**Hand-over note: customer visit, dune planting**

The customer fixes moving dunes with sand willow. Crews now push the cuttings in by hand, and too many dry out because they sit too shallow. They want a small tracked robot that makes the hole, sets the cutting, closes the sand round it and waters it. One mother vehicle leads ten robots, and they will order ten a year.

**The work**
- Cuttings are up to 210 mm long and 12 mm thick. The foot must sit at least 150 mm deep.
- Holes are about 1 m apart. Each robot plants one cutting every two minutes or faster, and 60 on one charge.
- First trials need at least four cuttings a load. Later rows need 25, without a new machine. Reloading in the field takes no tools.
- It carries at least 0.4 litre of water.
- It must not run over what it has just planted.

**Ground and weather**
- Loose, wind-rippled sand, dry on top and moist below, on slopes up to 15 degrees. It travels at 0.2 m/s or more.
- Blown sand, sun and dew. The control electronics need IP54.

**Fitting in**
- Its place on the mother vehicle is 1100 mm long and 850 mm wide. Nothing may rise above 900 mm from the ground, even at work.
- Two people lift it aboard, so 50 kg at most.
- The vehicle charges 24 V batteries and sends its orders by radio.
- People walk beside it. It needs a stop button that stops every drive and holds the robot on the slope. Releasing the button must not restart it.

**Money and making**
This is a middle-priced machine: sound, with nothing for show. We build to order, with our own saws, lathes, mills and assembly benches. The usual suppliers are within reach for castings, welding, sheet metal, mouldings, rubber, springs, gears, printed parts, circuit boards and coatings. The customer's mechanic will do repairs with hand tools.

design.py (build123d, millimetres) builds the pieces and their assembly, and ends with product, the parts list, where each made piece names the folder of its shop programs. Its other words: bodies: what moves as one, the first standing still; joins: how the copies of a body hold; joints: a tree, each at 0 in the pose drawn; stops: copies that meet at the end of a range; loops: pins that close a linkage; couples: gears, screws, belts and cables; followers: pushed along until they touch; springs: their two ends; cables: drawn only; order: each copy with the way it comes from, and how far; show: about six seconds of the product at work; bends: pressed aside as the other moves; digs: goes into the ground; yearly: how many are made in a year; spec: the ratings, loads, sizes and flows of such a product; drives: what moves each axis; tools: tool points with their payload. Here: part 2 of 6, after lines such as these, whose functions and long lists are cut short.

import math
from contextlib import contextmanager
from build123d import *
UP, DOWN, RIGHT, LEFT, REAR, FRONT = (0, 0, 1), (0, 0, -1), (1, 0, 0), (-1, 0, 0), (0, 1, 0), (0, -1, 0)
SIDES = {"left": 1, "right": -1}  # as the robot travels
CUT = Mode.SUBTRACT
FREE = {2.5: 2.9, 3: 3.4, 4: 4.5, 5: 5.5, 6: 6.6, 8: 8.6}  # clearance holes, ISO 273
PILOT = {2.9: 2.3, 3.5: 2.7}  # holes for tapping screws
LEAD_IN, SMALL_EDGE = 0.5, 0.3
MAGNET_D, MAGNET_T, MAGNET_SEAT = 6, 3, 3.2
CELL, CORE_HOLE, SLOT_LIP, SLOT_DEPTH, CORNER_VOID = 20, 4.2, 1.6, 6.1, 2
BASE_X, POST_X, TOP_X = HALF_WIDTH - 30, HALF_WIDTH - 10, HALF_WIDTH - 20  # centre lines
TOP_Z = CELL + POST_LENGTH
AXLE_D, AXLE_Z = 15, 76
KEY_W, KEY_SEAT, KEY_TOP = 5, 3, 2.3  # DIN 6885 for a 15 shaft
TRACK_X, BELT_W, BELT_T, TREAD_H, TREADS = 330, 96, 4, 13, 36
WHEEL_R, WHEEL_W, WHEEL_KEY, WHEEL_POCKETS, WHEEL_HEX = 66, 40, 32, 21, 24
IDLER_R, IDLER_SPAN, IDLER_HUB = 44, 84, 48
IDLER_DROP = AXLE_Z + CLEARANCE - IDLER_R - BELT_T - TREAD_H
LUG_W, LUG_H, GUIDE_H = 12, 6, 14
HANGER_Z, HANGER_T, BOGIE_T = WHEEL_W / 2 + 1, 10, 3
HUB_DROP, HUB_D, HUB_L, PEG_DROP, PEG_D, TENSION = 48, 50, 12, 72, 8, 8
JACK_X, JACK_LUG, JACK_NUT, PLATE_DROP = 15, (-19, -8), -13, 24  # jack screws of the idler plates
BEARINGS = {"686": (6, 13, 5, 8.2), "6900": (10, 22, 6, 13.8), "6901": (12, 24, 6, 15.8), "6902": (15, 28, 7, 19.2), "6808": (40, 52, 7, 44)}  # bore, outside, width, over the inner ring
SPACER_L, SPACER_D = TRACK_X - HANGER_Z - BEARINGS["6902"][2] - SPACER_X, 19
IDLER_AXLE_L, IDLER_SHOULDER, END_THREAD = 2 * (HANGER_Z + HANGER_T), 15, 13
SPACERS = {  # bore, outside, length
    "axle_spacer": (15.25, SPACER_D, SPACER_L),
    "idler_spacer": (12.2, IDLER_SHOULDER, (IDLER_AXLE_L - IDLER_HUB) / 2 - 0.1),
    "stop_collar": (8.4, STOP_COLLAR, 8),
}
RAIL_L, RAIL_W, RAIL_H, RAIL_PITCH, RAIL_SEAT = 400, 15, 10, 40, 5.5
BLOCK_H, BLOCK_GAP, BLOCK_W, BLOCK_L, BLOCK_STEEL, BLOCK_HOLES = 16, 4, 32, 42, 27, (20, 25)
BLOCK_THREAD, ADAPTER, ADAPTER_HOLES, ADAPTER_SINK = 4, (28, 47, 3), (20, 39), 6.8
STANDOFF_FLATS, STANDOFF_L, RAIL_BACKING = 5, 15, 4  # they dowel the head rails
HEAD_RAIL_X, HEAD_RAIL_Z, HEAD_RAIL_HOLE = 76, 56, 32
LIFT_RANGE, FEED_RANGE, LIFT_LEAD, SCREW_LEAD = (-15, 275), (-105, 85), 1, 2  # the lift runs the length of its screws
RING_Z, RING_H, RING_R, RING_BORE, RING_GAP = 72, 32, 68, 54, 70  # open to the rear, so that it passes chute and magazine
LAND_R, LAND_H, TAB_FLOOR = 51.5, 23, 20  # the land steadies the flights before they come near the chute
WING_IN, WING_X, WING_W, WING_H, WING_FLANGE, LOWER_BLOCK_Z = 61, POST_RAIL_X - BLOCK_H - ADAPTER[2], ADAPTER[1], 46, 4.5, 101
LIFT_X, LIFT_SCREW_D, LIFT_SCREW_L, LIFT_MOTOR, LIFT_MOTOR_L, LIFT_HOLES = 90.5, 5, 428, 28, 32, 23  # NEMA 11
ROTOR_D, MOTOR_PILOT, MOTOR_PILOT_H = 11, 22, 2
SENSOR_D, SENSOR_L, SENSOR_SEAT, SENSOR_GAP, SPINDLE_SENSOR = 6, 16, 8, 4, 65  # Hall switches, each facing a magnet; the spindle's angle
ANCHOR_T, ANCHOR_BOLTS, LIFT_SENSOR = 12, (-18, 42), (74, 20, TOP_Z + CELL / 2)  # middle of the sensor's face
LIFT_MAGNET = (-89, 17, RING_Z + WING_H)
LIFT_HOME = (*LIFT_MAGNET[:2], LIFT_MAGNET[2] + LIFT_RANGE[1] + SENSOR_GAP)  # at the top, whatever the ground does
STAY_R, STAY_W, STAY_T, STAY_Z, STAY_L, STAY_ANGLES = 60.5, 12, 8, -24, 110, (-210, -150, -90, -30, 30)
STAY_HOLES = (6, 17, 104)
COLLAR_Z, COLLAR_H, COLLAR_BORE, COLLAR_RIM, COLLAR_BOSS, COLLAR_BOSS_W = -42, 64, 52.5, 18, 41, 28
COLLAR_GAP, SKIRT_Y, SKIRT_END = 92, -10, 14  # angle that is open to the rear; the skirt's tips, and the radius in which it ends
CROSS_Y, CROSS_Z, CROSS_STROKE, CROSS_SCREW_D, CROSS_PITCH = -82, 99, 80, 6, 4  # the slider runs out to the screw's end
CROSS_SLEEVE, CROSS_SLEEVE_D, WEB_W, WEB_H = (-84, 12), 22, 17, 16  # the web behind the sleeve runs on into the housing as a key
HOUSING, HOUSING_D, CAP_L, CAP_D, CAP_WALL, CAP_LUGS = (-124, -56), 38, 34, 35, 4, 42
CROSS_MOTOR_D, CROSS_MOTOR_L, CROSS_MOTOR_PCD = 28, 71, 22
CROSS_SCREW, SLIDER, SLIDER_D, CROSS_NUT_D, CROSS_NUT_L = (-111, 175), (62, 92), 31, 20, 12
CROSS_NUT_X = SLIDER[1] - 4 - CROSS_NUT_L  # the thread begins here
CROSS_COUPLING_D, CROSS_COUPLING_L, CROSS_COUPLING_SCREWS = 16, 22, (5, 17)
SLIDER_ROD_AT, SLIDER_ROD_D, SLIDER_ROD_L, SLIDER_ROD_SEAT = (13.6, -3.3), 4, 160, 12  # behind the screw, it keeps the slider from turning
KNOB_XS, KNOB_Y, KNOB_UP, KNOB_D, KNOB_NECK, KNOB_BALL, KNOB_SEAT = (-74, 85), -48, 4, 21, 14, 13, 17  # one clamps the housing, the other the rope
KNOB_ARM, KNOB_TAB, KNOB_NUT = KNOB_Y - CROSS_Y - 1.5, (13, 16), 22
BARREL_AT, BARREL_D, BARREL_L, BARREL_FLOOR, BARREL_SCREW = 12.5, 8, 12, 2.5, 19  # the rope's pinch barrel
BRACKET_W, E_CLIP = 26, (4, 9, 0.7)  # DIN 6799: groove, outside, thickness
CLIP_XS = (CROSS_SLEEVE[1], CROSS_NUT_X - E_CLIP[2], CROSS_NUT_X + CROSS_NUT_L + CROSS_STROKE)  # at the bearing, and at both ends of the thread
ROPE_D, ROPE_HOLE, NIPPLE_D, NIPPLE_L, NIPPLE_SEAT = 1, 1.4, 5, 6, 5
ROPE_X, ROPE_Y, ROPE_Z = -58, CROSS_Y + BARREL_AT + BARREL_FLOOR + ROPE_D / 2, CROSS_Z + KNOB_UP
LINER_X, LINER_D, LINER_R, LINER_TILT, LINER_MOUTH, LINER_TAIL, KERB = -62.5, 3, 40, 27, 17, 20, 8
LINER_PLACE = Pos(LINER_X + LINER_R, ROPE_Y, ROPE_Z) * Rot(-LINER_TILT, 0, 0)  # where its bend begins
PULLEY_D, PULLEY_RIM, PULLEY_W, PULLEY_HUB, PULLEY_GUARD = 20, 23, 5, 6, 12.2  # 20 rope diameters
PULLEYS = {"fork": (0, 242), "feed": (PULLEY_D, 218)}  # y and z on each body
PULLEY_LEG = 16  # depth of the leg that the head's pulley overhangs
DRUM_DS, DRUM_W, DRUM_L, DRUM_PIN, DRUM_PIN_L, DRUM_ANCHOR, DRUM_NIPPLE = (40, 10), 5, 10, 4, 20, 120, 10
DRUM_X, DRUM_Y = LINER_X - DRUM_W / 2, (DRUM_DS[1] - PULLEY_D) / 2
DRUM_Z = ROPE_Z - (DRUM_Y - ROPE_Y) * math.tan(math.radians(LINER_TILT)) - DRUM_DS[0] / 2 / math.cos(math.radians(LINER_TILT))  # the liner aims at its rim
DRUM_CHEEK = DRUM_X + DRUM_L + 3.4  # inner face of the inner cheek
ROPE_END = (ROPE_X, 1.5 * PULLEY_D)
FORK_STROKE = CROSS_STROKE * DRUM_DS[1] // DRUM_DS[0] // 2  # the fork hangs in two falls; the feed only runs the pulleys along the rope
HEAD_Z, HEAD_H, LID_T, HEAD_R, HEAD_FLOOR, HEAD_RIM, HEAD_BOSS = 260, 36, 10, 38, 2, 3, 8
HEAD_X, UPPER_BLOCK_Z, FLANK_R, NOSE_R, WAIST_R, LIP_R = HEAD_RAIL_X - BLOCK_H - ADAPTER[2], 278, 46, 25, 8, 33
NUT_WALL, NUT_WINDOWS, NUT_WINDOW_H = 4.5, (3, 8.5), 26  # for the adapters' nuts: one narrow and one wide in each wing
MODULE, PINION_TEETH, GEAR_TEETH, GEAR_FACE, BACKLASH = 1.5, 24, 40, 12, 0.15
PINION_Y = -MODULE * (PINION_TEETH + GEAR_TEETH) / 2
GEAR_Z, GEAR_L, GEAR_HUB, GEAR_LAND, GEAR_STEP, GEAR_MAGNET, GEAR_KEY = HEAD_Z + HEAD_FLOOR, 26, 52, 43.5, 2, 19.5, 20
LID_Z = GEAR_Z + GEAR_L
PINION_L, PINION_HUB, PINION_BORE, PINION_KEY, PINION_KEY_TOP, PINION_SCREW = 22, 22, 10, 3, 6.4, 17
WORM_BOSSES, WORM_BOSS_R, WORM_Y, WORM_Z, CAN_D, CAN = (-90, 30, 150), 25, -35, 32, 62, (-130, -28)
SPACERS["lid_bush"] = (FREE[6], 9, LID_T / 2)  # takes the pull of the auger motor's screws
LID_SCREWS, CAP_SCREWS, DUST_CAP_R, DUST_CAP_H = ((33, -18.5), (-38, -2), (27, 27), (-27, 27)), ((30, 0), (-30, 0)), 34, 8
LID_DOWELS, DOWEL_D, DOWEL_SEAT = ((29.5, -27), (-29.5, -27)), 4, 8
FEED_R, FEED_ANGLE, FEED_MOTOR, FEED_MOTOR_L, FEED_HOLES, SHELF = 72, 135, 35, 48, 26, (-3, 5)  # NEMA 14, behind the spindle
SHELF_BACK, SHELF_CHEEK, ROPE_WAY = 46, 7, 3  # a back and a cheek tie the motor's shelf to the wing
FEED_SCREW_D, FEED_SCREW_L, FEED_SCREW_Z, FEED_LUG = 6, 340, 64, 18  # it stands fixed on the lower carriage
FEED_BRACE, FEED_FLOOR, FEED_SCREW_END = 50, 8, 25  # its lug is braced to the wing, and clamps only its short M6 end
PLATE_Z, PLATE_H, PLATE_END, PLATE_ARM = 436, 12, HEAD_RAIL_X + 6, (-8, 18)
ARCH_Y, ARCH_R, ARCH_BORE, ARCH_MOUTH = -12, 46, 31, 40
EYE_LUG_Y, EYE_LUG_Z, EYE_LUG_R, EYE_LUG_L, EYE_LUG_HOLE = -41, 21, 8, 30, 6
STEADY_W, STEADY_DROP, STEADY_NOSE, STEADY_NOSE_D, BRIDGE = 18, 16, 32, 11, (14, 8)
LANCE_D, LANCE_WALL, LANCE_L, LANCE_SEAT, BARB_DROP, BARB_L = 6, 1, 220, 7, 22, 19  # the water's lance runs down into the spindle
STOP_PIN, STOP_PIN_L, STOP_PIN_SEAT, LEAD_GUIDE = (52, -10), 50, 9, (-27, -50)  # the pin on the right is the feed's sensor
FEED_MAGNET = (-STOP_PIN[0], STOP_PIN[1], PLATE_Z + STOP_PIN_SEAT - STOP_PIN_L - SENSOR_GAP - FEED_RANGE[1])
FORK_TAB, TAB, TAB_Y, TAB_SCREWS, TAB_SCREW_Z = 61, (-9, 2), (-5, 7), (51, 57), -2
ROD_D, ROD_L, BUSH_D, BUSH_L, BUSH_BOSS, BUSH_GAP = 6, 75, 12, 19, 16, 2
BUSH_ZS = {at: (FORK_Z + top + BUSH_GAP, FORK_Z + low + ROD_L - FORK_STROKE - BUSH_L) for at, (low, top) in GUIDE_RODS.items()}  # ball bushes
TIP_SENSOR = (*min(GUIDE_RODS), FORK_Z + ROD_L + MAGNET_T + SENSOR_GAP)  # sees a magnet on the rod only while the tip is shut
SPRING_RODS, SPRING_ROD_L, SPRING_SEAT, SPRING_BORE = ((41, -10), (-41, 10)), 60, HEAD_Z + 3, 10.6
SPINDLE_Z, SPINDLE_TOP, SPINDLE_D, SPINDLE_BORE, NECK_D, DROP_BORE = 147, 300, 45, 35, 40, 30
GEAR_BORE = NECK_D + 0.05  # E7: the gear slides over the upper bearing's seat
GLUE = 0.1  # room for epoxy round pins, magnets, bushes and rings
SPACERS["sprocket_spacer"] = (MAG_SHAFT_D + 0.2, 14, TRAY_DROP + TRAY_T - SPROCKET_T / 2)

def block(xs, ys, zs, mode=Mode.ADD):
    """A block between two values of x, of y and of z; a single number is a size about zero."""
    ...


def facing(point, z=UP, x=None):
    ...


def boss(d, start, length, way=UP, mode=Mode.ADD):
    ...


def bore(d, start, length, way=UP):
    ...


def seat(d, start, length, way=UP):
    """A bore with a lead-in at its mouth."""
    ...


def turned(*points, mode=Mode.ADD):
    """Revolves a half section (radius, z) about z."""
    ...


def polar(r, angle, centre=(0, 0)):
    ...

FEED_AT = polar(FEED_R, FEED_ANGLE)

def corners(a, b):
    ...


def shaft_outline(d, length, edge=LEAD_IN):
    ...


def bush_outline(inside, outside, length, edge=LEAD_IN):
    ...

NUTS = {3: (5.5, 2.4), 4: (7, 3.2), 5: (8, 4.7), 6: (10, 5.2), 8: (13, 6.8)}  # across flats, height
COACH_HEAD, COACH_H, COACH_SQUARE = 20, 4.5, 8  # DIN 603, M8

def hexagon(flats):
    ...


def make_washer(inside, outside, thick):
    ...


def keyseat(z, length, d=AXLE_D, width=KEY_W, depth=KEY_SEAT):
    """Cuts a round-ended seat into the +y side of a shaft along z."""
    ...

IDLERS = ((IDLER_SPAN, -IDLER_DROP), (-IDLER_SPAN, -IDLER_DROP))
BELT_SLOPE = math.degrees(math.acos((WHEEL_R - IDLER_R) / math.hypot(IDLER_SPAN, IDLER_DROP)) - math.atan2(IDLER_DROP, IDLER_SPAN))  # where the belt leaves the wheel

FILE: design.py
BELT_ARCS = (((0, 0), WHEEL_R, 180 - BELT_SLOPE, BELT_SLOPE), (IDLERS[0], IDLER_R, BELT_SLOPE, -90), (IDLERS[1], IDLER_R, -90, -180 - BELT_SLOPE))


def belt_outline(out):
    with BuildSketch() as outline:
        with BuildLine():
            for (centre, r, a, b), (ahead, next_r, _, _) in zip(BELT_ARCS, BELT_ARCS[1:] + BELT_ARCS[:1]):
                CenterArc(centre, r + out, a, b - a)
                Line(polar(r + out, b, centre), polar(next_r + out, b, ahead))
        make_face()
    return outline.sketch


def belt_places(count, shift=0.0):
    """Even places on the belt's inside, from the top of the wheel on; +y of each points outward."""
    arcs = [r * math.radians(a - b) for _, r, a, b in BELT_ARCS]
    runs = [math.dist(polar(r, b, c), polar(r2, b, c2)) for (c, r, _, b), (c2, r2, _, _) in zip(BELT_ARCS, BELT_ARCS[1:] + BELT_ARCS[:1])]
    whole, places = sum(arcs + runs), []
    for k in range(count):
        s = (arcs[0] / 2 + (k + shift) * whole / count) % whole
        for (centre, r, a, b), arc, run in zip(BELT_ARCS, arcs, runs):
            if s < arc + run:
                angle = a - math.degrees(min(s, arc) / r)
                places.append(Location(polar(r, angle, centre), angle - 90) * Pos(max(s - arc, 0), 0))
                break
            s -= arc + run
    return places


def make_track_belt():
    top, edge = BELT_T + TREAD_H, BELT_W / 2
    with BuildPart() as tread:
        with BuildSketch():
            Polygon((-3.2, 1), (3.2, 1), (3.2, BELT_T), (1.8, top), (-1.8, top), (-3.2, BELT_T), align=None)
        extrude(amount=edge, both=True)
        with Locations(*[(0, top, z) for z in (-33, -22, -11, 11, 22, 33)]):
            Box(8, 3, 3, mode=CUT)  # notches in the crest
        with BuildSketch(Plane.XY.offset(edge - 6), Plane.XY.offset(-edge)):
            Polygon((-4.4, 1), (4.4, 1), (4.4, BELT_T), (2.8, top), (-2.8, top), (-4.4, BELT_T), align=None)  # end blocks
        extrude(amount=6)
        with BuildSketch(Plane.XZ.offset(-1)):
            Ellipse(3.6, 7)  # middle boss
        extrude(amount=1 - top)
        bore(2.5, (0, top, 0), 2, FRONT)  # its dimple
        with BuildSketch():
            Polygon((-4, 2), (-4, 0), (-2, -LUG_H), (2, -LUG_H), (4, 0), (4, 2), align=None)  # drive lug
        extrude(amount=LUG_W / 2, both=True)
    with BuildPart() as guide:
        with BuildSketch(Plane.YZ):
            Polygon((1, HANGER_Z + 0.5), (1, edge - 2), (0, edge - 2), (-GUIDE_H, HANGER_Z + 6), (-GUIDE_H, HANGER_Z + 2), (0, HANGER_Z + 0.5), align=None)
        extrude(amount=2, both=True)
        mirror(about=Plane.XY)
    with BuildPart() as belt:
        with BuildSketch():
            add(belt_outline(BELT_T))
            add(belt_outline(0), mode=CUT)
        extrude(amount=edge, both=True)
        with BuildSketch():
            with Locations(*[place * Pos(0, BELT_T) for shift in (0.32, 0.44, 0.56, 0.68) for place in belt_places(TREADS, shift)]):
                Rectangle(1.4, 1.8)  # fine ribs between the treads
        extrude(amount=edge - 6, both=True)
        with Locations(*belt_places(TREADS)):
            add(tread.part)
        with Locations(*belt_places(TREADS)[::2]):
            add(guide.part)
    return belt.part


def make_wheel_hub():
    """Spreads the key's force over the nylon wheel; its ends bear on the inner rings of the hangers' bearings"""
    with BuildPart() as hub:
        extrude(Rot(0, 0, 90) * hexagon(WHEEL_HEX), WHEEL_W / 2, both=True)
        Cylinder(SPACER_D / 2, 2 * HANGER_Z)
        seat(AXLE_D, (0, 0, -HANGER_Z), 2 * HANGER_Z)
        seat(AXLE_D, (0, 0, HANGER_Z), 1, DOWN)
        block(KEY_W, (0, AXLE_D / 2 + KEY_TOP), 2 * HANGER_Z, CUT)
    return hub.part


def make_drive_wheel():
    half, rim, web, hub = WHEEL_W / 2, WHEEL_R - 4, 3, 18
    side = [(0, half), (hub, half), (hub + 2, web), (WHEEL_R - 12, web), (WHEEL_R - 11, LUG_W / 2 + 4), (rim, LUG_W / 2 + 5), (rim, half), (WHEEL_R - 1, half), (WHEEL_R, half - 1)]
    with BuildPart() as wheel:
        turned(*side, *[(r, -z) for r, z in side[::-1]])
        with BuildSketch():
            with PolarLocations(WHEEL_R, WHEEL_POCKETS, 90):
                Polygon((1, -5.2), (1, 5.2), (-LUG_H - 1, 2.6), (-LUG_H - 1, -2.6), align=None)
            with PolarLocations(36, 7, 90):
                Circle(11)
        extrude(amount=LUG_W / 2 + 1, both=True, mode=CUT)
        extrude(Rot(0, 0, 90) * hexagon(WHEEL_HEX + 2 * GLUE), half, both=True, mode=CUT)
    return wheel.part


def make_idler():
    _, outside, wide, _ = BEARINGS["6901"]
    half, end, web, groove = WHEEL_W / 2, IDLER_HUB / 2, 2.5, IDLER_R - LUG_H - 1
    side = [(10, end - wide), (outside / 2, end - wide), (outside / 2, end - LEAD_IN), (outside / 2 + LEAD_IN, end), (15.5, end), (16.5, web), (groove - 3, web), (groove - 3, LUG_W / 2 + 4), (IDLER_R - 3.5, LUG_W / 2 + 4),
            (IDLER_R - 3.5, half), (IDLER_R - 1, half), (IDLER_R, half - 1), (IDLER_R, LUG_W / 2 + 1), (groove, LUG_W / 2 + 1)]
    with BuildPart() as idler:
        turned(*side, *[(r, -z) for r, z in side[::-1]])
        with PolarLocations(26, 6):
            Cylinder(7, 2 * web, mode=CUT)
    return idler.part


def idler_axle_outline():
    r, end, shoulder = BEARINGS["6901"][0] / 2, IDLER_AXLE_L / 2, IDLER_HUB / 2 - BEARINGS["6901"][2]
    side = [(0, end), (r - LEAD_IN, end), (r, end - LEAD_IN), (r, shoulder), (IDLER_SHOULDER / 2, shoulder)]
    return side + [(r, -z) for r, z in side[::-1]]


def make_idler_axle():
    with BuildPart() as axle:
        turned(*idler_axle_outline())
        bore(6, (0, 0, IDLER_AXLE_L / 2), END_THREAD, DOWN)
        bore(6, (0, 0, -IDLER_AXLE_L / 2), END_THREAD)
    return axle.part


def make_hanger():
    _, outside, wide, _ = BEARINGS["6902"]
    with BuildPart() as hanger:
        with BuildSketch():
            Circle(21)
            with Locations((0, -PEG_DROP / 2 - 4)):
                RectangleRounded(32, PEG_DROP + 12, 8)
        extrude(amount=HANGER_T)
        boss(PEG_D, (0, -PEG_DROP, HANGER_T), BOGIE_T - 0.3)
        chamfer(hanger.edges().group_by(Axis.Z)[-1], LEAD_IN)
        with Locations((JACK_X, 0, HANGER_T + BOGIE_T / 2)):  # the jack screw bears on the plate's edge
            flats, high = NUTS[4]
            block(flats + 4, JACK_LUG, (-HANGER_T - BOGIE_T / 2, 5))
            block(flats + 0.3, (JACK_NUT - high - 0.3, JACK_NUT), (-4.2, 5), CUT)
            bore(FREE[4], (0, -PLATE_DROP - TENSION, 0), 60, REAR)
        seat(outside, (0, 0, 0), wide)
        bore(outside - 4, (0, 0, 0), HANGER_T)
        with Locations((0, -HUB_DROP)):  # for the carriage bolt
            block(COACH_SQUARE + 0.5, COACH_SQUARE + 0.5, (0, HANGER_T), CUT)
            bore(COACH_HEAD + 1.5, (0, 0, 0), COACH_H + 0.2)
    return hanger.part


def make_idler_plate():
    """The jack screw pushes it down the hanger on its two slots, to tension the belt."""
    with BuildPart() as plate:
        with BuildSketch() as flat:
            Polygon((-IDLER_SPAN - 14, -IDLER_DROP - 14), (IDLER_SPAN + 14, -IDLER_DROP - 14), (IDLER_SPAN + 14, 10 - IDLER_DROP), (24, -PLATE_DROP), (-24, -PLATE_DROP), (-IDLER_SPAN - 14, 10 - IDLER_DROP), align=None)
            fillet(flat.vertices(), 12)
            with Locations(*IDLERS):
                Circle(FREE[6] / 2, mode=CUT)
            with Locations((0, -HUB_DROP), (0, -PEG_DROP)):
                SlotCenterToCenter(TENSION, PEG_D + 0.4, rotation=90, mode=CUT)
            with Locations((-IDLER_SPAN / 2 - 4, -66), (IDLER_SPAN / 2 + 4, -66)):
                SlotOverall(36, 18, mode=CUT)
        extrude(amount=BOGIE_T)
    return plate.part


def make_track_hub():
    with BuildPart() as hub:
        turned(*bush_outline(FREE[8], HUB_D, HUB_L))
        with BuildSketch(Plane.XY.offset(HUB_L)):
            for angle in range(0, 360, 60):
                SlotArc(CenterArc((0, 0), 19.5, angle + 11, 38, mode=Mode.PRIVATE), 5.5)
        extrude(amount=-8, mode=CUT)
    return hub.part


# ---------------------------------------------------------------- lift stage: the origin lies on the drill's axis, in each piece's underside
def rail_socket(side, zs):
    block((side * (HEAD_RAIL_X - RAIL_H - 0.2), side * HEAD_RAIL_X), RAIL_W + 0.3, zs, CUT)


def rail_fixing(side, z, start=0):
    """A hexagon for the standoff that dowels a rail by its counterbore, and the hole of the screw that draws it home from outside."""
    out = (side, 0, 0)
    extrude(facing((side * start, 0, z), out, REAR) * hexagon(STANDOFF_FLATS + 0.15), HEAD_RAIL_X - RAIL_H - start, mode=CUT)
    bore(FREE[3], (side * HEAD_RAIL_X, 0, z), RAIL_BACKING, out)
    bore(6.2, (side * (HEAD_RAIL_X + RAIL_BACKING), 0, z), WING_X - HEAD_RAIL_X, out)


def pulley_seat(body, z):
    """Room for a rope pulley inside its guard, and for its screw's insert; z is the height of the piece's origin."""
    y, height = PULLEYS[body]
    face = (ROPE_X + PULLEY_HUB / 2, y, height - z)
    bore(2 * PULLEY_GUARD, face, 4 * PULLEY_HUB, LEFT)
    bore(5, face, 7.5, RIGHT)


def liner_track(d, tail):
    """A round section along the liner's way: beside the screw, then a quarter turn down toward the drum."""
    with BuildPart(mode=Mode.PRIVATE) as track:
        with BuildSketch(Plane.YZ):
            Circle(d / 2)
        revolve(axis=Axis((0, LINER_R, 0), DOWN), revolution_arc=90)
        boss(d, (0, 0, 0), LINER_MOUTH - LINER_X - LINER_R, RIGHT)
        boss(d, (-LINER_R, LINER_R, 0), tail, REAR)
    return Pos(0, 0, -RING_Z) * LINER_PLACE * track.part


def make_lower_carriage():
    cross, drum, sleeve_end = CROSS_Z - RING_Z, DRUM_Z - RING_Z, CROSS_SLEEVE[1] + 2
    with BuildPart() as carriage:
        with BuildSketch():
            Circle(RING_R)
            Rectangle(2 * WING_X, WING_W)
            SlotCenterPoint(Vector(FEED_AT) / 2, FEED_AT, FEED_LUG)  # foot of the feed screw, and its brace
            with Locations(Rot(0, 0, FEED_ANGLE)):
                Rectangle(FEED_R + FEED_LUG / 2, FEED_BRACE, align=Align.MIN)
        extrude(amount=RING_H)
        for s in SIDES.values():
            block((s * WING_IN, s * WING_X), WING_W, (0, WING_H))
            block((s * WING_X, s * (LIFT_X + LIFT_MOTOR / 2)), LIFT_MOTOR + 2, (0, WING_FLANGE))  # flush with the motor, clear of the post's rail
        block(BRACKET_W, (CROSS_Y + 4, -RING_BORE), (0, RING_H + 6))
        boss(CROSS_SLEEVE_D, (CROSS_SLEEVE[0], CROSS_Y, cross), sleeve_end - CROSS_SLEEVE[0], RIGHT)
        for start, wide in ((CROSS_SLEEVE[0], CROSS_SLEEVE_D / 2), (HOUSING[1] + 0.5, WEB_W)):
            block((start, BRACKET_W / 2), (CROSS_Y, CROSS_Y + wide), (cross - WEB_H / 2, cross + WEB_H / 2))
        add(liner_track(KERB + 1, LINER_TAIL / 2))
        with Locations((0, DRUM_Y, drum)):  # cheeks of the drum; the outer one stands beside the head rail
            outer, r = (DRUM_CHEEK - DRUM_PIN_L, DRUM_X - 0.5), DRUM_PIN / 2 + 2.5
            block((DRUM_X + DRUM_L + 0.3, DRUM_CHEEK), 2 * r, (-r, 1 - drum))
            block(outer, (-12, r), 2 * r)
            block(outer, (-12, -3.5), (0, 1 - drum))
            seat(DRUM_PIN + GLUE, (outer[0], 0, 0), DRUM_PIN_L, RIGHT)
        add(liner_track(LINER_D + 0.4, 2 * LINER_TAIL), mode=CUT)
        turned((0, 0), (LAND_R, 0), (LAND_R, LAND_H - 1), (RING_BORE, LAND_H + 1.5), (RING_BORE, WING_H), (0, WING_H), mode=CUT)
        block(RING_GAP, (0, RING_R), (0, WING_H), CUT)
        block(2 * FORK_TAB + 4, (-PULLEY_D / 2 - 2.5, TAB_Y[1] + 1.5), (TAB_FLOOR, WING_H), CUT)  # the fork's tab sinks in here at the foot of the feed
        block((ROPE_X - 6.5, 0), (TAB_Y[1], PULLEYS["feed"][0] + PULLEY_GUARD + 1), (LAND_H + 2, WING_H), CUT)  # and the head's pulley
        bore(3, (ROPE_X, -PULLEY_D / 2, 0), RING_H)  # the rope rises here
        bore(FEED_SCREW_D + 0.2, (*FEED_AT, 0), RING_H)
        extrude(Location((*FEED_AT, FEED_FLOOR), FEED_ANGLE) * hexagon(NUTS[6][0] + 0.6), RING_H, mode=CUT)  # keeps the upper nut from turning
        bore(MAGNET_D + GLUE, (*LIFT_MAGNET[:2], WING_H), MAGNET_T, DOWN)
        bore(CROSS_SCREW_D + 4, (CROSS_SLEEVE[0], CROSS_Y, cross), sleeve_end - CROSS_SLEEVE[0], RIGHT)
        seat(BEARINGS["686"][1] + GLUE, (sleeve_end, CROSS_Y, cross), BEARINGS["686"][2] + 2, LEFT)
        seat(SLIDER_ROD_D + 0.3, (BRACKET_W / 2, CROSS_Y + SLIDER_ROD_AT[0], cross + SLIDER_ROD_AT[1]), BRACKET_W / 2 - HOUSING[1], LEFT)
        bore(SLIDER_ROD_D + 1.3, (BRACKET_W / 2, CROSS_Y + SLIDER_ROD_AT[0], cross + SLIDER_ROD_AT[1]), BRACKET_W / 2, RIGHT)
        for s in SIDES.values():
            rail_socket(s, (0, WING_H))
            rail_fixing(s, HEAD_RAIL_Z + HEAD_RAIL_HOLE - RING_Z)
            bore(LIFT_SCREW_D + 1.5, (s * LIFT_X, 0, 0), WING_H)
            seat(MOTOR_PILOT + 0.2, (s * LIFT_X, 0, 0), MOTOR_PILOT_H + 0.2)
            for x, y in corners(LIFT_HOLES, LIFT_HOLES):
                bore(FREE[2.5], (s * LIFT_X + x, y, 0), WING_FLANGE)
                bore(5, (s * LIFT_X + x, y, WING_FLANGE), WING_H)
            for z, y in corners(*ADAPTER_HOLES):
                bore(4, (s * WING_X, y, LOWER_BLOCK_Z - RING_Z + z), 6.5, (-s, 0, 0))
        for angle in STAY_ANGLES:
            with Locations(Rot(0, 0, angle)):
                block((STAY_R - STAY_T / 2 - 0.15, STAY_R + STAY_T / 2), STAY_W + 0.3, (0, STAY_Z + STAY_L - RING_Z), CUT)
                bore(FREE[3], (STAY_R, 0, STAY_Z + STAY_HOLES[2] - RING_Z), 20, RIGHT)
                bore(6.2, (RING_R - 1, 0, STAY_Z + STAY_HOLES[2] - RING_Z), 18, RIGHT)
    return carriage.part


def make_drum():
    """The slider's rope leaves its large groove as the fork's winds into the small one; a nipple in the window locks both. Along z from its outer face."""
    (big, small), middle = [(d - ROPE_D) / 2 for d in DRUM_DS], DRUM_W / 2
    with BuildPart() as drum:
        turned((0, 0), (big + 2, 0), (big + 2, middle - 1.4), (big, middle - 0.6), (big, middle + 0.6), (big + 2, middle + 1.4), (big + 2, DRUM_W),
               (small, DRUM_W), (small, DRUM_L - 1.5), (small + 2.5, DRUM_L - 1), (small + 2.5, DRUM_L), (0, DRUM_L))
        seat(DRUM_PIN + 0.2, (0, 0, 0), DRUM_L)
        with Locations(Rot(0, 0, DRUM_ANCHOR)):
            block((DRUM_NIPPLE - GLUE, DRUM_NIPPLE + NIPPLE_L + GLUE), NIPPLE_D + 2 * GLUE, (0, DRUM_W), CUT)
            block((small, big + 2), ROPE_HOLE, (middle - 0.6, DRUM_W), CUT)  # the rope is laid in here
    return drum.part


def stay_section():
    """Drawn aluminium bar with a groove in each narrow side."""
    t, w = STAY_T / 2, STAY_W / 2
    return [(t, -w), (t, w), (1.5, w), (0.7, w - 1.2), (-0.7, w - 1.2), (-1.5, w), (-t, w), (-t, -w), (-1.5, -w), (-0.7, 1.2 - w), (0.7, 1.2 - w), (1.5, -w)]


def make_collar_post():
    with BuildPart() as post:
        with BuildSketch():
            Polygon(*stay_section(), align=None)
        extrude(amount=STAY_L)
        for z in STAY_HOLES:
            bore(3, (STAY_T / 2, 0, z), STAY_T, LEFT)
    return post.part

def make_collar():
    """Keeps the sand that the auger lifts over the hole; the auger, turning back as it rises, returns it round the cutting."""
    floor = STAY_Z - COLLAR_Z
    with BuildPart() as collar:
        turned((RING_R - 5, 0), (RING_R - 1, 0), (RING_R, 1), (RING_R, COLLAR_RIM), (STAY_R + 1, COLLAR_RIM), (STAY_R + 1, COLLAR_H - 1), (STAY_R, COLLAR_H), (COLLAR_BORE + 2, COLLAR_H), (COLLAR_BORE, COLLAR_H - 3), (COLLAR_BORE, COLLAR_RIM - 3))
        with BuildSketch(Plane.XY.offset(COLLAR_RIM)):
            with PolarLocations(STAY_R + 4, len(STAY_ANGLES), STAY_ANGLES[0], 60 * len(STAY_ANGLES)):
                Rectangle(16, COLLAR_BOSS_W)
            Circle(RING_R, mode=Mode.INTERSECT)
        extrude(amount=COLLAR_BOSS - COLLAR_RIM)
        with BuildSketch():  # open to the rear
            Polygon((0, 0), polar(2 * RING_R, 90 - COLLAR_GAP / 2), polar(2 * RING_R, 90 + COLLAR_GAP / 2), align=None)
        extrude(amount=COLLAR_H, mode=CUT)
        with BuildSketch(Plane.YZ):  # the skirt runs round the front half only
            with Locations((SKIRT_Y, COLLAR_RIM)):
                Circle(SKIRT_END)
                Rectangle(2 * RING_R, COLLAR_RIM, align=(Align.MIN, Align.MAX))
            Rectangle(4 * RING_R, 2 * COLLAR_RIM, mode=Mode.INTERSECT)
        extrude(amount=RING_R, both=True, mode=CUT)
        for angle in STAY_ANGLES:
            with Locations(Rot(0, 0, angle)):
                block((STAY_R - STAY_T / 2 - 0.15, STAY_R + STAY_T / 2), STAY_W + 0.3, (floor, COLLAR_H), CUT)
                for z in STAY_HOLES[:2]:
                    bore(FREE[3], (STAY_R, 0, floor + z), 10, RIGHT)
                    bore(6.2, (RING_R - 1, 0, floor + z), 2, RIGHT)
    return collar.part


def make_stepper(side, length, holes, thread):
    """The flange lies on z = 0, the body below; the plug's socket faces +y."""
    with BuildPart() as motor:
        block(side, side, (-length, 0))
        chamfer(motor.edges().filter_by(Axis.Z), side / 14)
        for z in (-7, 7 - length):
            with BuildSketch(Plane.XY.offset(z)):
                Rectangle(side, side)
                Rectangle(side - 0.8, side - 0.8, mode=CUT)
            extrude(amount=0.4, mode=CUT)  # joints of the end caps
        boss(MOTOR_PILOT, (0, 0, 0), MOTOR_PILOT_H)
        block(12, (side / 2, side / 2 + 4), (1 - length, 6 - length))
        bore(ROTOR_D + 0.1, (0, 0, MOTOR_PILOT_H), length + MOTOR_PILOT_H, DOWN)
        for x, y in corners(holes, holes):
            bore(thread, (x, y, 0), 4.5, DOWN)
    return motor.part


def make_rotor(screw, length):
    with BuildPart() as rotor:
        boss(ROTOR_D, (0, 0, MOTOR_PILOT_H), length + MOTOR_PILOT_H, DOWN)
        bore(screw, (0, 0, MOTOR_PILOT_H), length + MOTOR_PILOT_H, DOWN)
    return rotor.part


def make_screw_anchor(side):
    """Holds a lift screw to the top rail. The origin is on the screw, in the underside."""
    face = TOP_X - CELL - LIFT_X
    with BuildPart() as anchor:
        block((side * (face - ANCHOR_T), side * face), (ANCHOR_BOLTS[0] - 8, ANCHOR_BOLTS[1] + 8), (0, CELL))
        fillet(anchor.edges().filter_by(Axis.X), 3)
        bore(LIFT_SCREW_D + 0.3, (0, 0, 0), CELL)
        for y in ANCHOR_BOLTS:
            bore(FREE[5], (side * face, y, CELL / 2), ANCHOR_T, (-side, 0, 0))
            bore(10, (side * (face - 7), y, CELL / 2), ANCHOR_T, (-side, 0, 0))
        if side > 0:
            x, y = LIFT_SENSOR[0] - LIFT_X, LIFT_SENSOR[1]
            block((x - 5.5, face - ANCHOR_T), (y, y + SENSOR_L - 2), (4, CELL - 4))
            seat(SENSOR_D, (x, y + SENSOR_L - 2, LIFT_SENSOR[2] - TOP_Z), SENSOR_L, FRONT)
        else:  # the home sensor hangs under it, and its lead leaves on top
            mouth = (LIFT_HOME[0] + LIFT_X, LIFT_HOME[1], LIFT_HOME[2] + 2 - TOP_Z)
            boss(ANCHOR_T - 1, mouth, -mouth[2])
            seat(SENSOR_D + GLUE, mouth, SENSOR_L - 2)
            bore(4, mouth, CELL - mouth[2])
    return anchor.part


def make_top_plate():
    """An arch from rail to rail, open toward the magazine."""
    screw, high, (front, back) = HEAD_RAIL_Z + HEAD_RAIL_HOLE + 9 * RAIL_PITCH - PLATE_Z, HEAD_RAIL_Z + RAIL_L - PLATE_Z, PLATE_ARM
    with BuildPart() as plate:
        with BuildSketch() as plan:
            with Locations((0, ARCH_Y)):
                Circle(ARCH_R)
            Rectangle(2 * ARCH_R, ARCH_R, align=(Align.CENTER, Align.MIN), mode=CUT)
            with Locations((0, (front + back) / 2)):
                Rectangle(2 * PLATE_END, back - front)
            Circle(ARCH_BORE, mode=CUT)
            knee = polar(ARCH_BORE, -20)
            Polygon(knee, (ARCH_MOUTH, back), (-ARCH_MOUTH, back), (-knee[0], knee[1]), align=None, mode=CUT)
            fillet([v for v in plan.vertices() if v.Y > back - 1 and abs(v.X) < ARCH_R], 8)
            with Locations((ROPE_END[0], back)):
                SlotCenterToCenter(2 * (ROPE_END[1] - back), 11, rotation=90)  # lug of the rope's end
        extrude(amount=PLATE_H)
        for s in SIDES.values():
            with BuildSketch():
                SlotCenterPoint((s * (STOP_PIN[0] - 3), STOP_PIN[1]), (s * STOP_PIN[0], STOP_PIN[1]), 12)
            extrude(amount=PLATE_H + 2)
            block((s * (HEAD_RAIL_X - BLOCK_H), s * PLATE_END), (front - 3, back), (0, high - 4))
        with Locations((*LEAD_GUIDE, 0)):  # lug that guides the sensor's lead
            block((-6, 10), (-7, 14), (0, PLATE_H + 1))
            block((-6, -2), (-7, 14), (0, high))
            bore(3, (1, 0, 0), high)
        with BuildSketch(Plane.YZ):  # lifting eye
            with Locations((EYE_LUG_Y, EYE_LUG_Z)):
                Circle(EYE_LUG_R)
                Rectangle(2 * EYE_LUG_R, EYE_LUG_Z - PLATE_H, align=(Align.CENTER, Align.MAX))
                Circle(EYE_LUG_HOLE / 2, mode=CUT)
        extrude(amount=EYE_LUG_L / 2, both=True)
        fillet(plate.faces().filter_by(Axis.X).filter_by(lambda f: abs(abs(f.center().X) - EYE_LUG_L / 2) < GLUE).edges().filter_by(lambda e: e.length > 2 * EYE_LUG_R + 5), 1.5)
        block(BRIDGE[0], (EYE_LUG_Y, 0), (PLATE_H, PLATE_H + BRIDGE[1]))
        block(STEADY_W, STEADY_W, (-STEADY_DROP, PLATE_H + BRIDGE[1]))  # steady of the lance
        with BuildSketch(Plane.XZ):
            with BuildLine():
                r, neck = STEADY_NOSE_D / 2, -STEADY_DROP - 5
                Polyline((r, neck), (r, -STEADY_NOSE), (0, -STEADY_NOSE), (0, -STEADY_DROP), (STEADY_W / 2 - LEAD_IN, -STEADY_DROP))
                TangentArc((r, neck), (STEADY_W / 2 - LEAD_IN, -STEADY_DROP), tangent=(0, 1))
            make_face()
        revolve(axis=Axis.Z)
        with BuildSketch(Plane.XZ.offset(STEADY_W / 2)):  # flute in its front
            SlotOverall(2 * STEADY_DROP - 4, 9, rotation=90)
            with Locations((0, PLATE_H - 2)):
                Rectangle(STEADY_W, STEADY_W, align=(Align.CENTER, Align.MIN), mode=CUT)
        extrude(amount=-6, mode=CUT)
        with Locations(facing((0, 0, -BARB_DROP), REAR)):  # barb for a 5 x 7 hose
            turned((0, 0), (3, 0), (3, BARB_L - 5), (3.6, BARB_L - 5), (2.9, BARB_L), (0, BARB_L))
            bore(3.6, (0, 0, 0), BARB_L)
        seat(LANCE_D + GLUE, (0, 0, -STEADY_NOSE), LANCE_SEAT)
        bore(LANCE_D - 2 * LANCE_WALL, (0, 0, -STEADY_NOSE), STEADY_NOSE - BARB_DROP + 2)
        for s in SIDES.values():
            rail_socket(s, (0, high))
            rail_fixing(s, screw, ARCH_BORE)
            seat(ROD_D + GLUE, (s * STOP_PIN[0], STOP_PIN[1], 0), STOP_PIN_SEAT)
        bore(3, (*FEED_MAGNET[:2], 0), high)  # for the sensor's lead
        bore(MAGNET_D + GLUE, (LIFT_SENSOR[0], back, LIFT_SENSOR[2] - LIFT_RANGE[0] - PLATE_Z), MAGNET_T, FRONT)  # faces the sensor at the foot of the lift
        with Locations((*ROPE_END, 0)):
            bore(ROPE_HOLE, (0, 0, 0), NIPPLE_SEAT)
            bore(NIPPLE_D + 0.6, (0, 0, NIPPLE_SEAT), PLATE_H)
    return plate.part


def make_lance():
    with BuildPart() as lance:
        turned(*shaft_outline(LANCE_D, LANCE_L, SMALL_EDGE))
        bore(LANCE_D - 2 * LANCE_WALL, (0, 0, 0), LANCE_L)
    return lance.part


# ---------------------------------------------------------------- cross actuator: each piece along z
def make_cross_housing():
    """From the motor's cap at z = 0 to the carriage's sleeve; +x is the rear, +y up. The knob's screw clamps it on the sleeve's key."""
    length, r, socket = HOUSING[1] - HOUSING[0], HOUSING_D / 2, CROSS_SLEEVE_D / 2 + 0.1
    arm, floor, (flats, nut) = KNOB_XS[0] - HOUSING[0], CROSS_SLEEVE[0] - HOUSING[0], NUTS[5]
    with BuildPart() as housing:
        turned((15, 0), (r + 2, 0), (r + 2, 4), (r, 5), (r, length - 1), (r - 1, length), (socket + LEAD_IN, length), (socket, length - LEAD_IN), (socket, floor), (5, floor), (5, floor - 4), (15, floor - 10))
        boss(KNOB_TAB[1], (r - 6, KNOB_UP, arm), KNOB_ARM - r + 6, RIGHT)
        block((0, socket), WEB_H + 0.2, (floor, length), CUT)
        with BuildSketch(Plane.XY.offset(floor - 3)):  # way of the slider's rod
            SlotCenterPoint((SLIDER_ROD_AT[0] - 2, SLIDER_ROD_AT[1]), SLIDER_ROD_AT, SLIDER_ROD_D + 0.8)
        extrude(amount=length, mode=CUT)
        bore(FREE[5], (0, KNOB_UP, arm), KNOB_ARM, RIGHT)
        block((KNOB_NUT - 0.3, KNOB_NUT + nut), (-r, KNOB_UP + 0.6 * flats), (arm - flats / 2 - 0.15, arm + flats / 2 + 0.15), CUT)  # the nut goes in from below
        for s in (1, -1):
            boss(8, (0, s * CAP_LUGS / 2, 0), 10)
            bore(PILOT[2.9], (0, s * CAP_LUGS / 2, 0), 7.5)
        bore(15, (0, 0, 21), r + 1, REAR)  # window to the coupling
    return housing.part


def make_cross_cap():
    """Its outer face on z = 0; the motor lies below."""
    with BuildPart() as cap:
        turned((8.1, 0), (HOUSING_D / 2 + 2, 0), (HOUSING_D / 2 + 2, -3), (CAP_D / 2, -CAP_WALL), (CAP_D / 2, 1 - CAP_L), (CAP_D / 2 - 1, -CAP_L), (CROSS_MOTOR_D / 2 + 0.8, -CAP_L), (CROSS_MOTOR_D / 2 + 0.2, 1 - CAP_L), (CROSS_MOTOR_D / 2 + 0.2, -CAP_WALL), (8.1, -CAP_WALL))
        for s in (1, -1):
            boss(8, (0, s * CAP_LUGS / 2, 0), 3, DOWN)
            bore(FREE[3], (0, s * CAP_LUGS / 2, 0), 3, DOWN)
            bore(6, (0, s * CAP_LUGS / 2, -3), 3, DOWN)
        with PolarLocations(CROSS_MOTOR_PCD / 2, 4, 45):
            Hole(FREE[3] / 2, CAP_WALL)
    return cap.part


def make_cross_motor():
    r = CROSS_MOTOR_D / 2
    with BuildPart() as motor:
        turned((3.05, 2), (8, 2), (8, 0), (r, 0), (r, -32), (r - 0.5, -32.5), (r, -33), (r, -CROSS_MOTOR_L), (0, -CROSS_MOTOR_L), (0, -5), (3.05, -5))
        with PolarLocations(CROSS_MOTOR_PCD / 2, 4, 45):
            Hole(1.5, 5)
    return motor.part


def make_cross_encoder():
    with BuildPart() as encoder:
        boss(CROSS_MOTOR_D + 1, (0, 0, -CROSS_MOTOR_L), 10, DOWN)
        fillet(encoder.edges().group_by(Axis.Z)[0], 2)
        block(14, (4, 16.5), (-CROSS_MOTOR_L - 15, -CROSS_MOTOR_L - 7))  # socket
    return encoder.part


def make_flatted_shaft(d, start, end, flat, flat_length):
    with BuildPart() as shaft:
        with Locations((0, 0, start)):
            turned(*shaft_outline(d, end - start, 0.4))
        block(d, (flat - d / 2, d), (end - flat_length, end), CUT)
    return shaft.part


def make_cross_coupling():
    with BuildPart() as coupling:
        turned(*bush_outline(CROSS_SCREW_D, CROSS_COUPLING_D, CROSS_COUPLING_L, SMALL_EDGE))
        for z in CROSS_COUPLING_SCREWS:
            bore(3, (0, 0, z), CROSS_COUPLING_D / 2, REAR)
    return coupling.part


def make_cross_screw():
    """The clip in its first groove hands the rope's pull to the bearing; the other two are the nut's stops."""
    with BuildPart() as screw:
        turned(*shaft_outline(CROSS_SCREW_D, CROSS_SCREW[1] - CROSS_SCREW[0]))
        with Locations(*[(0, 0, x - CROSS_SCREW[0]) for x in CLIP_XS]):
            add(make_washer(E_CLIP[0], E_CLIP[1], E_CLIP[2] + 0.05), mode=CUT)
    return screw.part


def make_cross_nut():
    with BuildPart() as nut:
        turned(*bush_outline(CROSS_SCREW_D, CROSS_NUT_D, CROSS_NUT_L))
        bore(PILOT[2.9], (0, 0, CROSS_NUT_L / 2), CROSS_NUT_D / 2, LEFT)
    return nut.part


def make_slider():
    """Draws the rope outward. Its knob pinches the rope in a barrel, and so sets how far the tip opens."""
    length, arm, nut = SLIDER[1] - SLIDER[0], KNOB_XS[1] - SLIDER[0], CROSS_NUT_X - SLIDER[0]
    with BuildPart() as slider:
        turned(*bush_outline(E_CLIP[1] + 1, SLIDER_D, length, 1))
        with BuildSketch(Plane.XY.offset(1)):  # rib for rod and rope
            with Locations((SLIDER_D / 2 - 1, 0)):
                RectangleRounded(8, WEB_H, 3)
        extrude(amount=length - 2)
        with BuildSketch(Plane.YZ.offset(SLIDER_D / 4)):
            with Locations((KNOB_UP, arm)):
                RectangleRounded(*KNOB_TAB[::-1], 4)
        extrude(amount=KNOB_ARM - SLIDER_D / 4)
        seat(CROSS_NUT_D + 0.2, (0, 0, length), length - nut, DOWN)
        seat(BARREL_D + GLUE, (KNOB_ARM, KNOB_UP, arm), KNOB_ARM - BARREL_AT, LEFT)
        bore(4, (BARREL_SCREW, KNOB_UP, arm), KNOB_TAB[1], REAR)  # for an M3 insert
        bore(2.5, (ROPE_Y - CROSS_Y, KNOB_UP, 0), length)
        bore(SLIDER_ROD_D + GLUE, (*SLIDER_ROD_AT, 0), SLIDER_ROD_SEAT)
        bore(FREE[3], (0, 0, nut + CROSS_NUT_L / 2), SLIDER_D, LEFT)
        bore(6, (2 - SLIDER_D / 2, 0, nut + CROSS_NUT_L / 2), 3, LEFT)
    return slider.part


def make_knob():
    """A ball on a short neck; a long set screw is bonded into it."""
    with BuildPart() as knob:
        with Locations((0, 0, KNOB_BALL)):
            Sphere(KNOB_D / 2)
        boss(KNOB_NECK, (0, 0, 0), KNOB_BALL)
        fillet(knob.edges().filter_by(GeomType.CIRCLE).filter_by(lambda e: e.is_closed).sort_by(Axis.Z)[1], 3)
        chamfer(knob.edges().group_by(Axis.Z)[0], LEAD_IN)
        seat(5 + 2 * GLUE, (0, 0, 0), KNOB_SEAT)
    return knob.part


# ---------------------------------------------------------------- head
def head_front(play=0.0):
    """Flanks and waisted nose, ahead of the wings."""
    flank, nose = FLANK_R + WAIST_R, NOSE_R + WAIST_R
    y = (flank ** 2 - nose ** 2 + PINION_Y ** 2) / (2 * PINION_Y)  # the waist's arcs touch flank and nose
    x = math.sqrt(flank ** 2 - y ** 2)
    with BuildSketch() as front:
        Circle(FLANK_R + play)
        with Locations((0, PINION_Y)):
            Circle(NOSE_R + play)
        Polygon((0, 0), (-x, y), (0, PINION_Y), (x, y), align=None)
        with Locations((x, y), (-x, y)):
            Circle(WAIST_R - play, mode=CUT)
        with Locations((0, play - ADAPTER[1] / 2)):
            Rectangle(3 * FLANK_R, 2 * FLANK_R, align=(Align.CENTER, Align.MIN), mode=CUT)
    return front.sketch


def lid_plan(play=0.0):
    with BuildSketch() as plan:
        Circle(HEAD_R - HEAD_RIM + play)
        add(head_front(play))
        with Locations((0, PINION_Y)):
            Circle(LIP_R + play)  # the lip overhangs the nose
        with Locations((0, LID_SCREWS[0][1] + play)):
            Rectangle(2 * (LID_SCREWS[0][0] + play), 6, align=(Align.CENTER, Align.MAX))
        with Locations(*LID_SCREWS[:2]):
            Circle(4.5 + play)
        with Locations(*LID_SCREWS[2:]):
            Circle(5 + play)
        with Locations((LID_SCREWS[0][0], -ADAPTER[1] / 2)):
            Rectangle(9 + 2 * play, 2 * (ADAPTER[1] / 2 + LID_SCREWS[0][1]))
    return plan.sketch


def make_upper_carriage():
    floor, ledge, side = HEAD_FLOOR, LID_Z - HEAD_Z, ADAPTER[1] / 2
    (pulley_y, pulley_z), leg = PULLEYS["feed"], ROPE_X + PULLEY_HUB / 2
    with BuildPart() as carriage:
        with BuildSketch():
            Circle(HEAD_R)
            Rectangle(2 * HEAD_X, 2 * side)
            add(head_front())
            with Locations(*LID_SCREWS[2:]):
                Circle(5)
        extrude(amount=HEAD_H)
        boss(BEARINGS["6808"][1] + 6, (0, 0, 0), HEAD_BOSS, DOWN)
        with Locations(Rot(0, 0, FEED_ANGLE) * Pos(FEED_R, 0)):  # shelf of the feed motor
            half = FEED_MOTOR / 2
            block((-half - 7, half), FEED_MOTOR, SHELF)
            block((-SHELF_BACK, -half - 0.5), FEED_MOTOR, (0, ledge - 1))
            block((-half - 7, half), (half, half + 0.5 + SHELF_CHEEK), (SHELF[0], ledge - 1))
            block(FEED_MOTOR + 1, FEED_MOTOR + 1, (SHELF[1], ledge), CUT)
            seat(MOTOR_PILOT + 0.3, (0, 0, SHELF[1]), SHELF[1] - SHELF[0], DOWN)
            for at in corners(FEED_HOLES, FEED_HOLES):
                bore(FREE[3], (*at, SHELF[0]), SHELF[1] - SHELF[0])
        with Locations((0, pulley_y, pulley_z - HEAD_Z)):  # leg and rope guard of the head's pulley
            block((leg, leg + PULLEY_LEG), (-2, 5.5), (0, HEAD_Z - pulley_z))
            block((leg, leg + 8.5), 11, (-PULLEY_GUARD - 2.3, 6))
            block((leg - PULLEY_W - 0.5, leg), 8, (-PULLEY_GUARD - 2.3, 0))
        pulley_seat("feed", HEAD_Z)
        with Locations(Location(ROPE_END, FEED_ANGLE)):  # the rope rises in a groove of the shelf's cheek
            block(ROPE_WAY, (-ROPE_WAY, ROPE_WAY / 2), (SHELF[0], ledge), CUT)
        block((-HEAD_RAIL_X, -HEAD_X), (0, side + 0.5), (0, ledge), CUT)  # the cheek clears the block's adapter
        for at, (low, high) in BUSH_ZS.items():  # a post with two ball bushes for each of the fork's guide rods
            boss(BUSH_BOSS, (*at, low - HEAD_Z), HEAD_Z - low)
            seat(BUSH_D + GLUE, (*at, low - HEAD_Z), high + BUSH_L - low)
            bore(ROD_D + 1, (*at, 0), high + BUSH_L + FORK_STROKE + 1 - HEAD_Z)
        with Locations((*TIP_SENSOR[:2], TIP_SENSOR[2] - HEAD_Z)):
            boss(SENSOR_D + 5, (0, 0, SENSOR_SEAT), SENSOR_SEAT + SENSOR_GAP, DOWN)
            bore(ROD_D + 1, (0, 0, -1), 2 * SENSOR_GAP, DOWN)
            seat(SENSOR_D, (0, 0, SENSOR_SEAT), SENSOR_SEAT + 1, DOWN)
        with Locations((*FEED_MAGNET[:2], FEED_MAGNET[2] - HEAD_Z)):
            boss(MAGNET_D + 3, (0, 0, 0), FEED_MAGNET[2] - HEAD_Z - HEAD_H, DOWN)
            bore(MAGNET_D + GLUE, (0, 0, 0), MAGNET_T, DOWN)
        for at in SPRING_RODS:
            bore(FREE[6], (*at, 0), HEAD_H)
            seat(SPRING_BORE, (*at, HEAD_H), HEAD_Z + HEAD_H - SPRING_SEAT, DOWN)
        extrude(Pos(0, 0, ledge) * lid_plan(0.2), HEAD_H - ledge, mode=CUT)  # the lid lies between the wings
        with BuildSketch(Plane.XY.offset(floor)):
            Circle(MODULE * (GEAR_TEETH / 2 + 1) + 2)
            with Locations((0, PINION_Y)):
                Circle(MODULE * (PINION_TEETH / 2 + 1) + 2)
        extrude(amount=HEAD_H, mode=CUT)
        seat(BEARINGS["6808"][1], (0, 0, floor), BEARINGS["6808"][2], DOWN)
        bore(BEARINGS["6808"][1] - 3.5, (0, 0, 0), HEAD_BOSS, DOWN)
        for at in LID_SCREWS:
            bore(PILOT[3.5], (*at, ledge), 11, DOWN)
        for at in LID_DOWELS:
            seat(DOWEL_D, (*at, ledge), DOWEL_SEAT + 1, DOWN)
        for at in LID_SCREWS[2:]:  # for the scoop
            bore(PILOT[2.9], (*at, 0), 8)
        with Locations((0, 0, UPPER_BLOCK_Z - HEAD_Z)):
            for s in SIDES.values():
                for z, y in corners(*ADAPTER_HOLES):
                    bore(FREE[3], (s * HEAD_X, y, z), 9.5, (-s, 0, 0))
                for way, wide in zip((s, -s), NUT_WINDOWS):
                    block((s * (HEAD_X - NUT_WALL - wide), s * (HEAD_X - NUT_WALL)), (way * 16.2, way * HEAD_R), NUT_WINDOW_H, CUT)
        with Locations(Rot(0, 0, SPINDLE_SENSOR)):  # beside the cutting's way
            seat(SENSOR_D, (HEAD_R, 0, GEAR_Z + GEAR_MAGNET - HEAD_Z), SENSOR_SEAT, LEFT)
    return carriage.part


def make_gear_lid():
    with BuildPart() as lid:
        extrude(lid_plan(), LID_T)
        seat(BEARINGS["6808"][1], (0, 0, 0), BEARINGS["6808"][2])
        bore(BEARINGS["6808"][1] - 3.5, (0, 0, 0), LID_T)
        seat(20.3, (0, PINION_Y, LID_T), LID_T, DOWN)
        for angle in WORM_BOSSES:
            bore(SPACERS["lid_bush"][1] + 2 * GLUE, (*polar(WORM_BOSS_R, angle, (0, PINION_Y)), 0), LID_T)
            bore(12.5, (*polar(WORM_BOSS_R, angle, (0, PINION_Y)), 0), LID_T - SPACERS["lid_bush"][2])  # for washer and head
        for at in LID_SCREWS:
            bore(3.9, (*at, 0), LID_T)
        for at in LID_DOWELS:  # they keep the two bearing seats in line
            seat(DOWEL_D, (*at, 0), LID_T)
        for at in CAP_SCREWS:
            bore(PILOT[2.9], (*at, LID_T), 8, DOWN)
    return lid.part


def make_dust_cap():
    """Shuts the spindle's mouth, and steadies the lance, which slides through it."""
    with BuildPart() as cap:
        turned((0, DUST_CAP_H), (0, 4), (23, 4), (23, 0), (DUST_CAP_R, 0), (DUST_CAP_R, DUST_CAP_H - 1), (DUST_CAP_R - 1, DUST_CAP_H))
        seat(LANCE_D + 0.6, (0, 0, DUST_CAP_H), DUST_CAP_H, DOWN)
        with Locations(*[(*at, DUST_CAP_H) for at in CAP_SCREWS]):
            CounterBoreHole(FREE[3] / 2, 3, 2.5)
    return cap.part


def make_auger_gearbox():
    """Worm gearbox; its three bosses stand on z = 0, round the output shaft."""
    low, top, r = 20, 48, 35
    with BuildPart() as gearbox:
        turned((0, top + 2), (r - 8, top + 2), (r - 6, top), (r + 1, top), (r + 1, top - 2), (r, top - 2), (r - 1, low + 9), (r - 9, low + 4), (12, low), (10, 0), (10, -2), (0, -2))
        for angle in WORM_BOSSES:
            with Locations((*polar(WORM_BOSS_R, angle), 0)):
                turned((0, 0), (6.5, 0), (7.5, low + 10), (0, low + 10))
        with BuildSketch(Plane.XZ) as rib:
            Polygon((9, 8), (r - 4, low + 7), (9, low + 7), align=None)
        for angle in range(0, 360, 60):
            extrude(Rot(0, 0, angle) * rib.sketch, 1, both=True)
        boss(24, (CAN[1], WORM_Y, WORM_Z), 52, RIGHT)  # worm barrel
        block((CAN[1], 20), (WORM_Y - 9, -20), (WORM_Z, top))
        with Locations(facing((20, WORM_Y, WORM_Z + 6), RIGHT)):  # end-play screw, with a cross recess
            turned((0, 0), (6.5, 0), (6.5, 4), (4.5, 4), (4.5, 5), (3.5, 6), (0, 6))
            block(5, 1, (4.5, 6), CUT)
            block(1, 5, (4.5, 6), CUT)
        with Locations(facing((CAN[1], WORM_Y, WORM_Z), RIGHT)):
            turned((0, 0), (CAN_D / 2, 0), (CAN_D / 2, 4), (CAN_D / 2 - 2, 6), (19, 7), (18, 12), (0, 12))  # motor flange
        for s in (1, -1):
            boss(7, (CAN[1], WORM_Y - 17 * s, WORM_Z - 18 * s), 9, RIGHT)  # tie screws
        with BuildSketch(Plane.XY.offset(WORM_Z - 1)):  # web between flange and barrel
            Polygon((CAN[1], WORM_Y), (CAN[1], WORM_Y - CAN_D / 2 + 2), (CAN[1] + 6, WORM_Y - CAN_D / 2 + 2), (CAN[1] + 26, WORM_Y - 11), (CAN[1] + 26, WORM_Y), align=None)
        extrude(amount=2)
        with BuildSketch(Plane.XZ.offset(-WORM_Y)):  # gussets above and below the barrel
            Polygon((CAN[1] + 6, WORM_Z - 25), (CAN[1] + 24, WORM_Z - 11), (CAN[1] + 24, WORM_Z + 11), (CAN[1] + 6, WORM_Z + 25), align=None)
        extrude(amount=1, both=True)
        boss(9, (CAN[1], WORM_Y - 6, WORM_Z + 22), 10, RIGHT)  # grommet of the leads
        for angle in (20, 140):
            boss(10, (*polar(r + 1, angle), top - 9), 9)  # cover lugs
        bore(CAN_D, (CAN[1], WORM_Y, WORM_Z), 20, LEFT)
        bore(PINION_BORE + 0.1, (0, 0, -2), 30)
        for angle in WORM_BOSSES:
            bore(6, (*polar(WORM_BOSS_R, angle), 0), 14)
    return gearbox.part


def make_auger_can():
    length = CAN[1] - CAN[0]
    with BuildPart() as can:
        with Locations(facing((CAN[1], WORM_Y, WORM_Z), LEFT)):
            turned((0, 0), (CAN_D / 2, 0), (CAN_D / 2, length - 20), (CAN_D / 2 - 4, length - 14), (14, length - 9), (11, length), (0, length))
        for s in (1, -1):
            boss(6, (CAN[0] + 14, WORM_Y - 15 * s, WORM_Z + 16 * s), 6, LEFT)  # heads of the tie screws
        with Locations(Pos(CAN[1] - 8, WORM_Y, WORM_Z) * Rot(40, 0, 0)):
            block(2, (-CAN_D / 2, 1.2 - CAN_D / 2), 14, CUT)  # crimp that holds a magnet
    return can.part


AUGER_KEY_Z = GEAR_Z + 15 - LID_Z - LID_T  # middle of the motor's key, from its bosses


def make_auger_motor_shaft():
    with BuildPart() as shaft:
        with Locations((0, 0, -31)):
            turned(*shaft_outline(PINION_BORE, 58.9))
        keyseat(AUGER_KEY_Z, 16, PINION_BORE, PINION_KEY, 1.8)
    return shaft.part


def gear_outline(teeth):
    """Involute teeth, 20 degrees; a tooth points along +x."""
    pitch, base = MODULE * teeth / 2, MODULE * teeth / 2 * math.cos(math.radians(20))
    root, tip = pitch - 1.25 * MODULE, pitch + MODULE

    def half(r):
        roll = [math.acos(min(base / v, 1)) for v in (pitch, r)]
        return math.degrees((math.pi * MODULE / 2 - BACKLASH) / (2 * pitch) + math.tan(roll[0]) - roll[0] - math.tan(roll[1]) + roll[1])
    radii = [root + (tip - root) * k / 4 for k in range(5)]
    with BuildSketch() as outline:
        with BuildLine():
            for k in range(teeth):
                a, step = 360 * k / teeth, 360 / teeth
                Spline(*[polar(r, a - half(r)) for r in radii])
                ThreePointArc(polar(tip, a - half(tip)), polar(tip, a), polar(tip, a + half(tip)))
                Spline(*[polar(r, a + half(r)) for r in radii[::-1]])
                ThreePointArc(polar(root, a + half(root)), polar(root, a + step / 2), polar(root, a + step - half(root)))
        make_face()
    return outline.sketch


def gear_blank():
    tip, top = MODULE * (GEAR_TEETH / 2 + 1), GEAR_STEP + GEAR_FACE
    return [(GEAR_BORE / 2, 0), (GEAR_LAND / 2, 0), (GEAR_LAND / 2, GEAR_STEP), (tip, GEAR_STEP), (tip, top), (GEAR_HUB / 2, top), (GEAR_HUB / 2, GEAR_L - 1), (GEAR_LAND / 2, GEAR_L - 1), (GEAR_LAND / 2, GEAR_L), (GEAR_BORE / 2, GEAR_L)]


def pinion_blank():
    tip = MODULE * (PINION_TEETH / 2 + 1)
    return [(PINION_BORE / 2, 0), (tip, 0), (tip, GEAR_FACE), (PINION_HUB / 2, GEAR_FACE), (PINION_HUB / 2, PINION_L - LEAD_IN), (PINION_HUB / 2 - LEAD_IN, PINION_L), (PINION_BORE / 2, PINION_L)]


def make_spindle_gear():
    with BuildPart() as gear:
        turned(*gear_blank())
        extrude(gear_outline(GEAR_TEETH), GEAR_L, mode=Mode.INTERSECT)
        block(KEY_W, (0, -NECK_D / 2 - KEY_TOP), (0, GEAR_L), CUT)
        bore(MAGNET_D + GLUE, (*polar(GEAR_HUB / 2, SPINDLE_SENSOR), GEAR_MAGNET), MAGNET_SEAT, (*polar(-1, SPINDLE_SENSOR), 0))
    return gear.part


def make_pinion():
    with BuildPart() as pinion:
        turned(*pinion_blank())
        extrude(gear_outline(PINION_TEETH), PINION_L, mode=Mode.INTERSECT)
        block(PINION_KEY, (0, PINION_KEY_TOP), (0, PINION_L), CUT)
        bore(4, (0, 0, PINION_SCREW), PINION_HUB / 2, REAR)
    return pinion.part


CLIP_Z, CLIP_T, CLIP_SLOT, CLIP_GROOVE = LID_Z + BEARINGS["6808"][2], 1.3, 1.4, 38
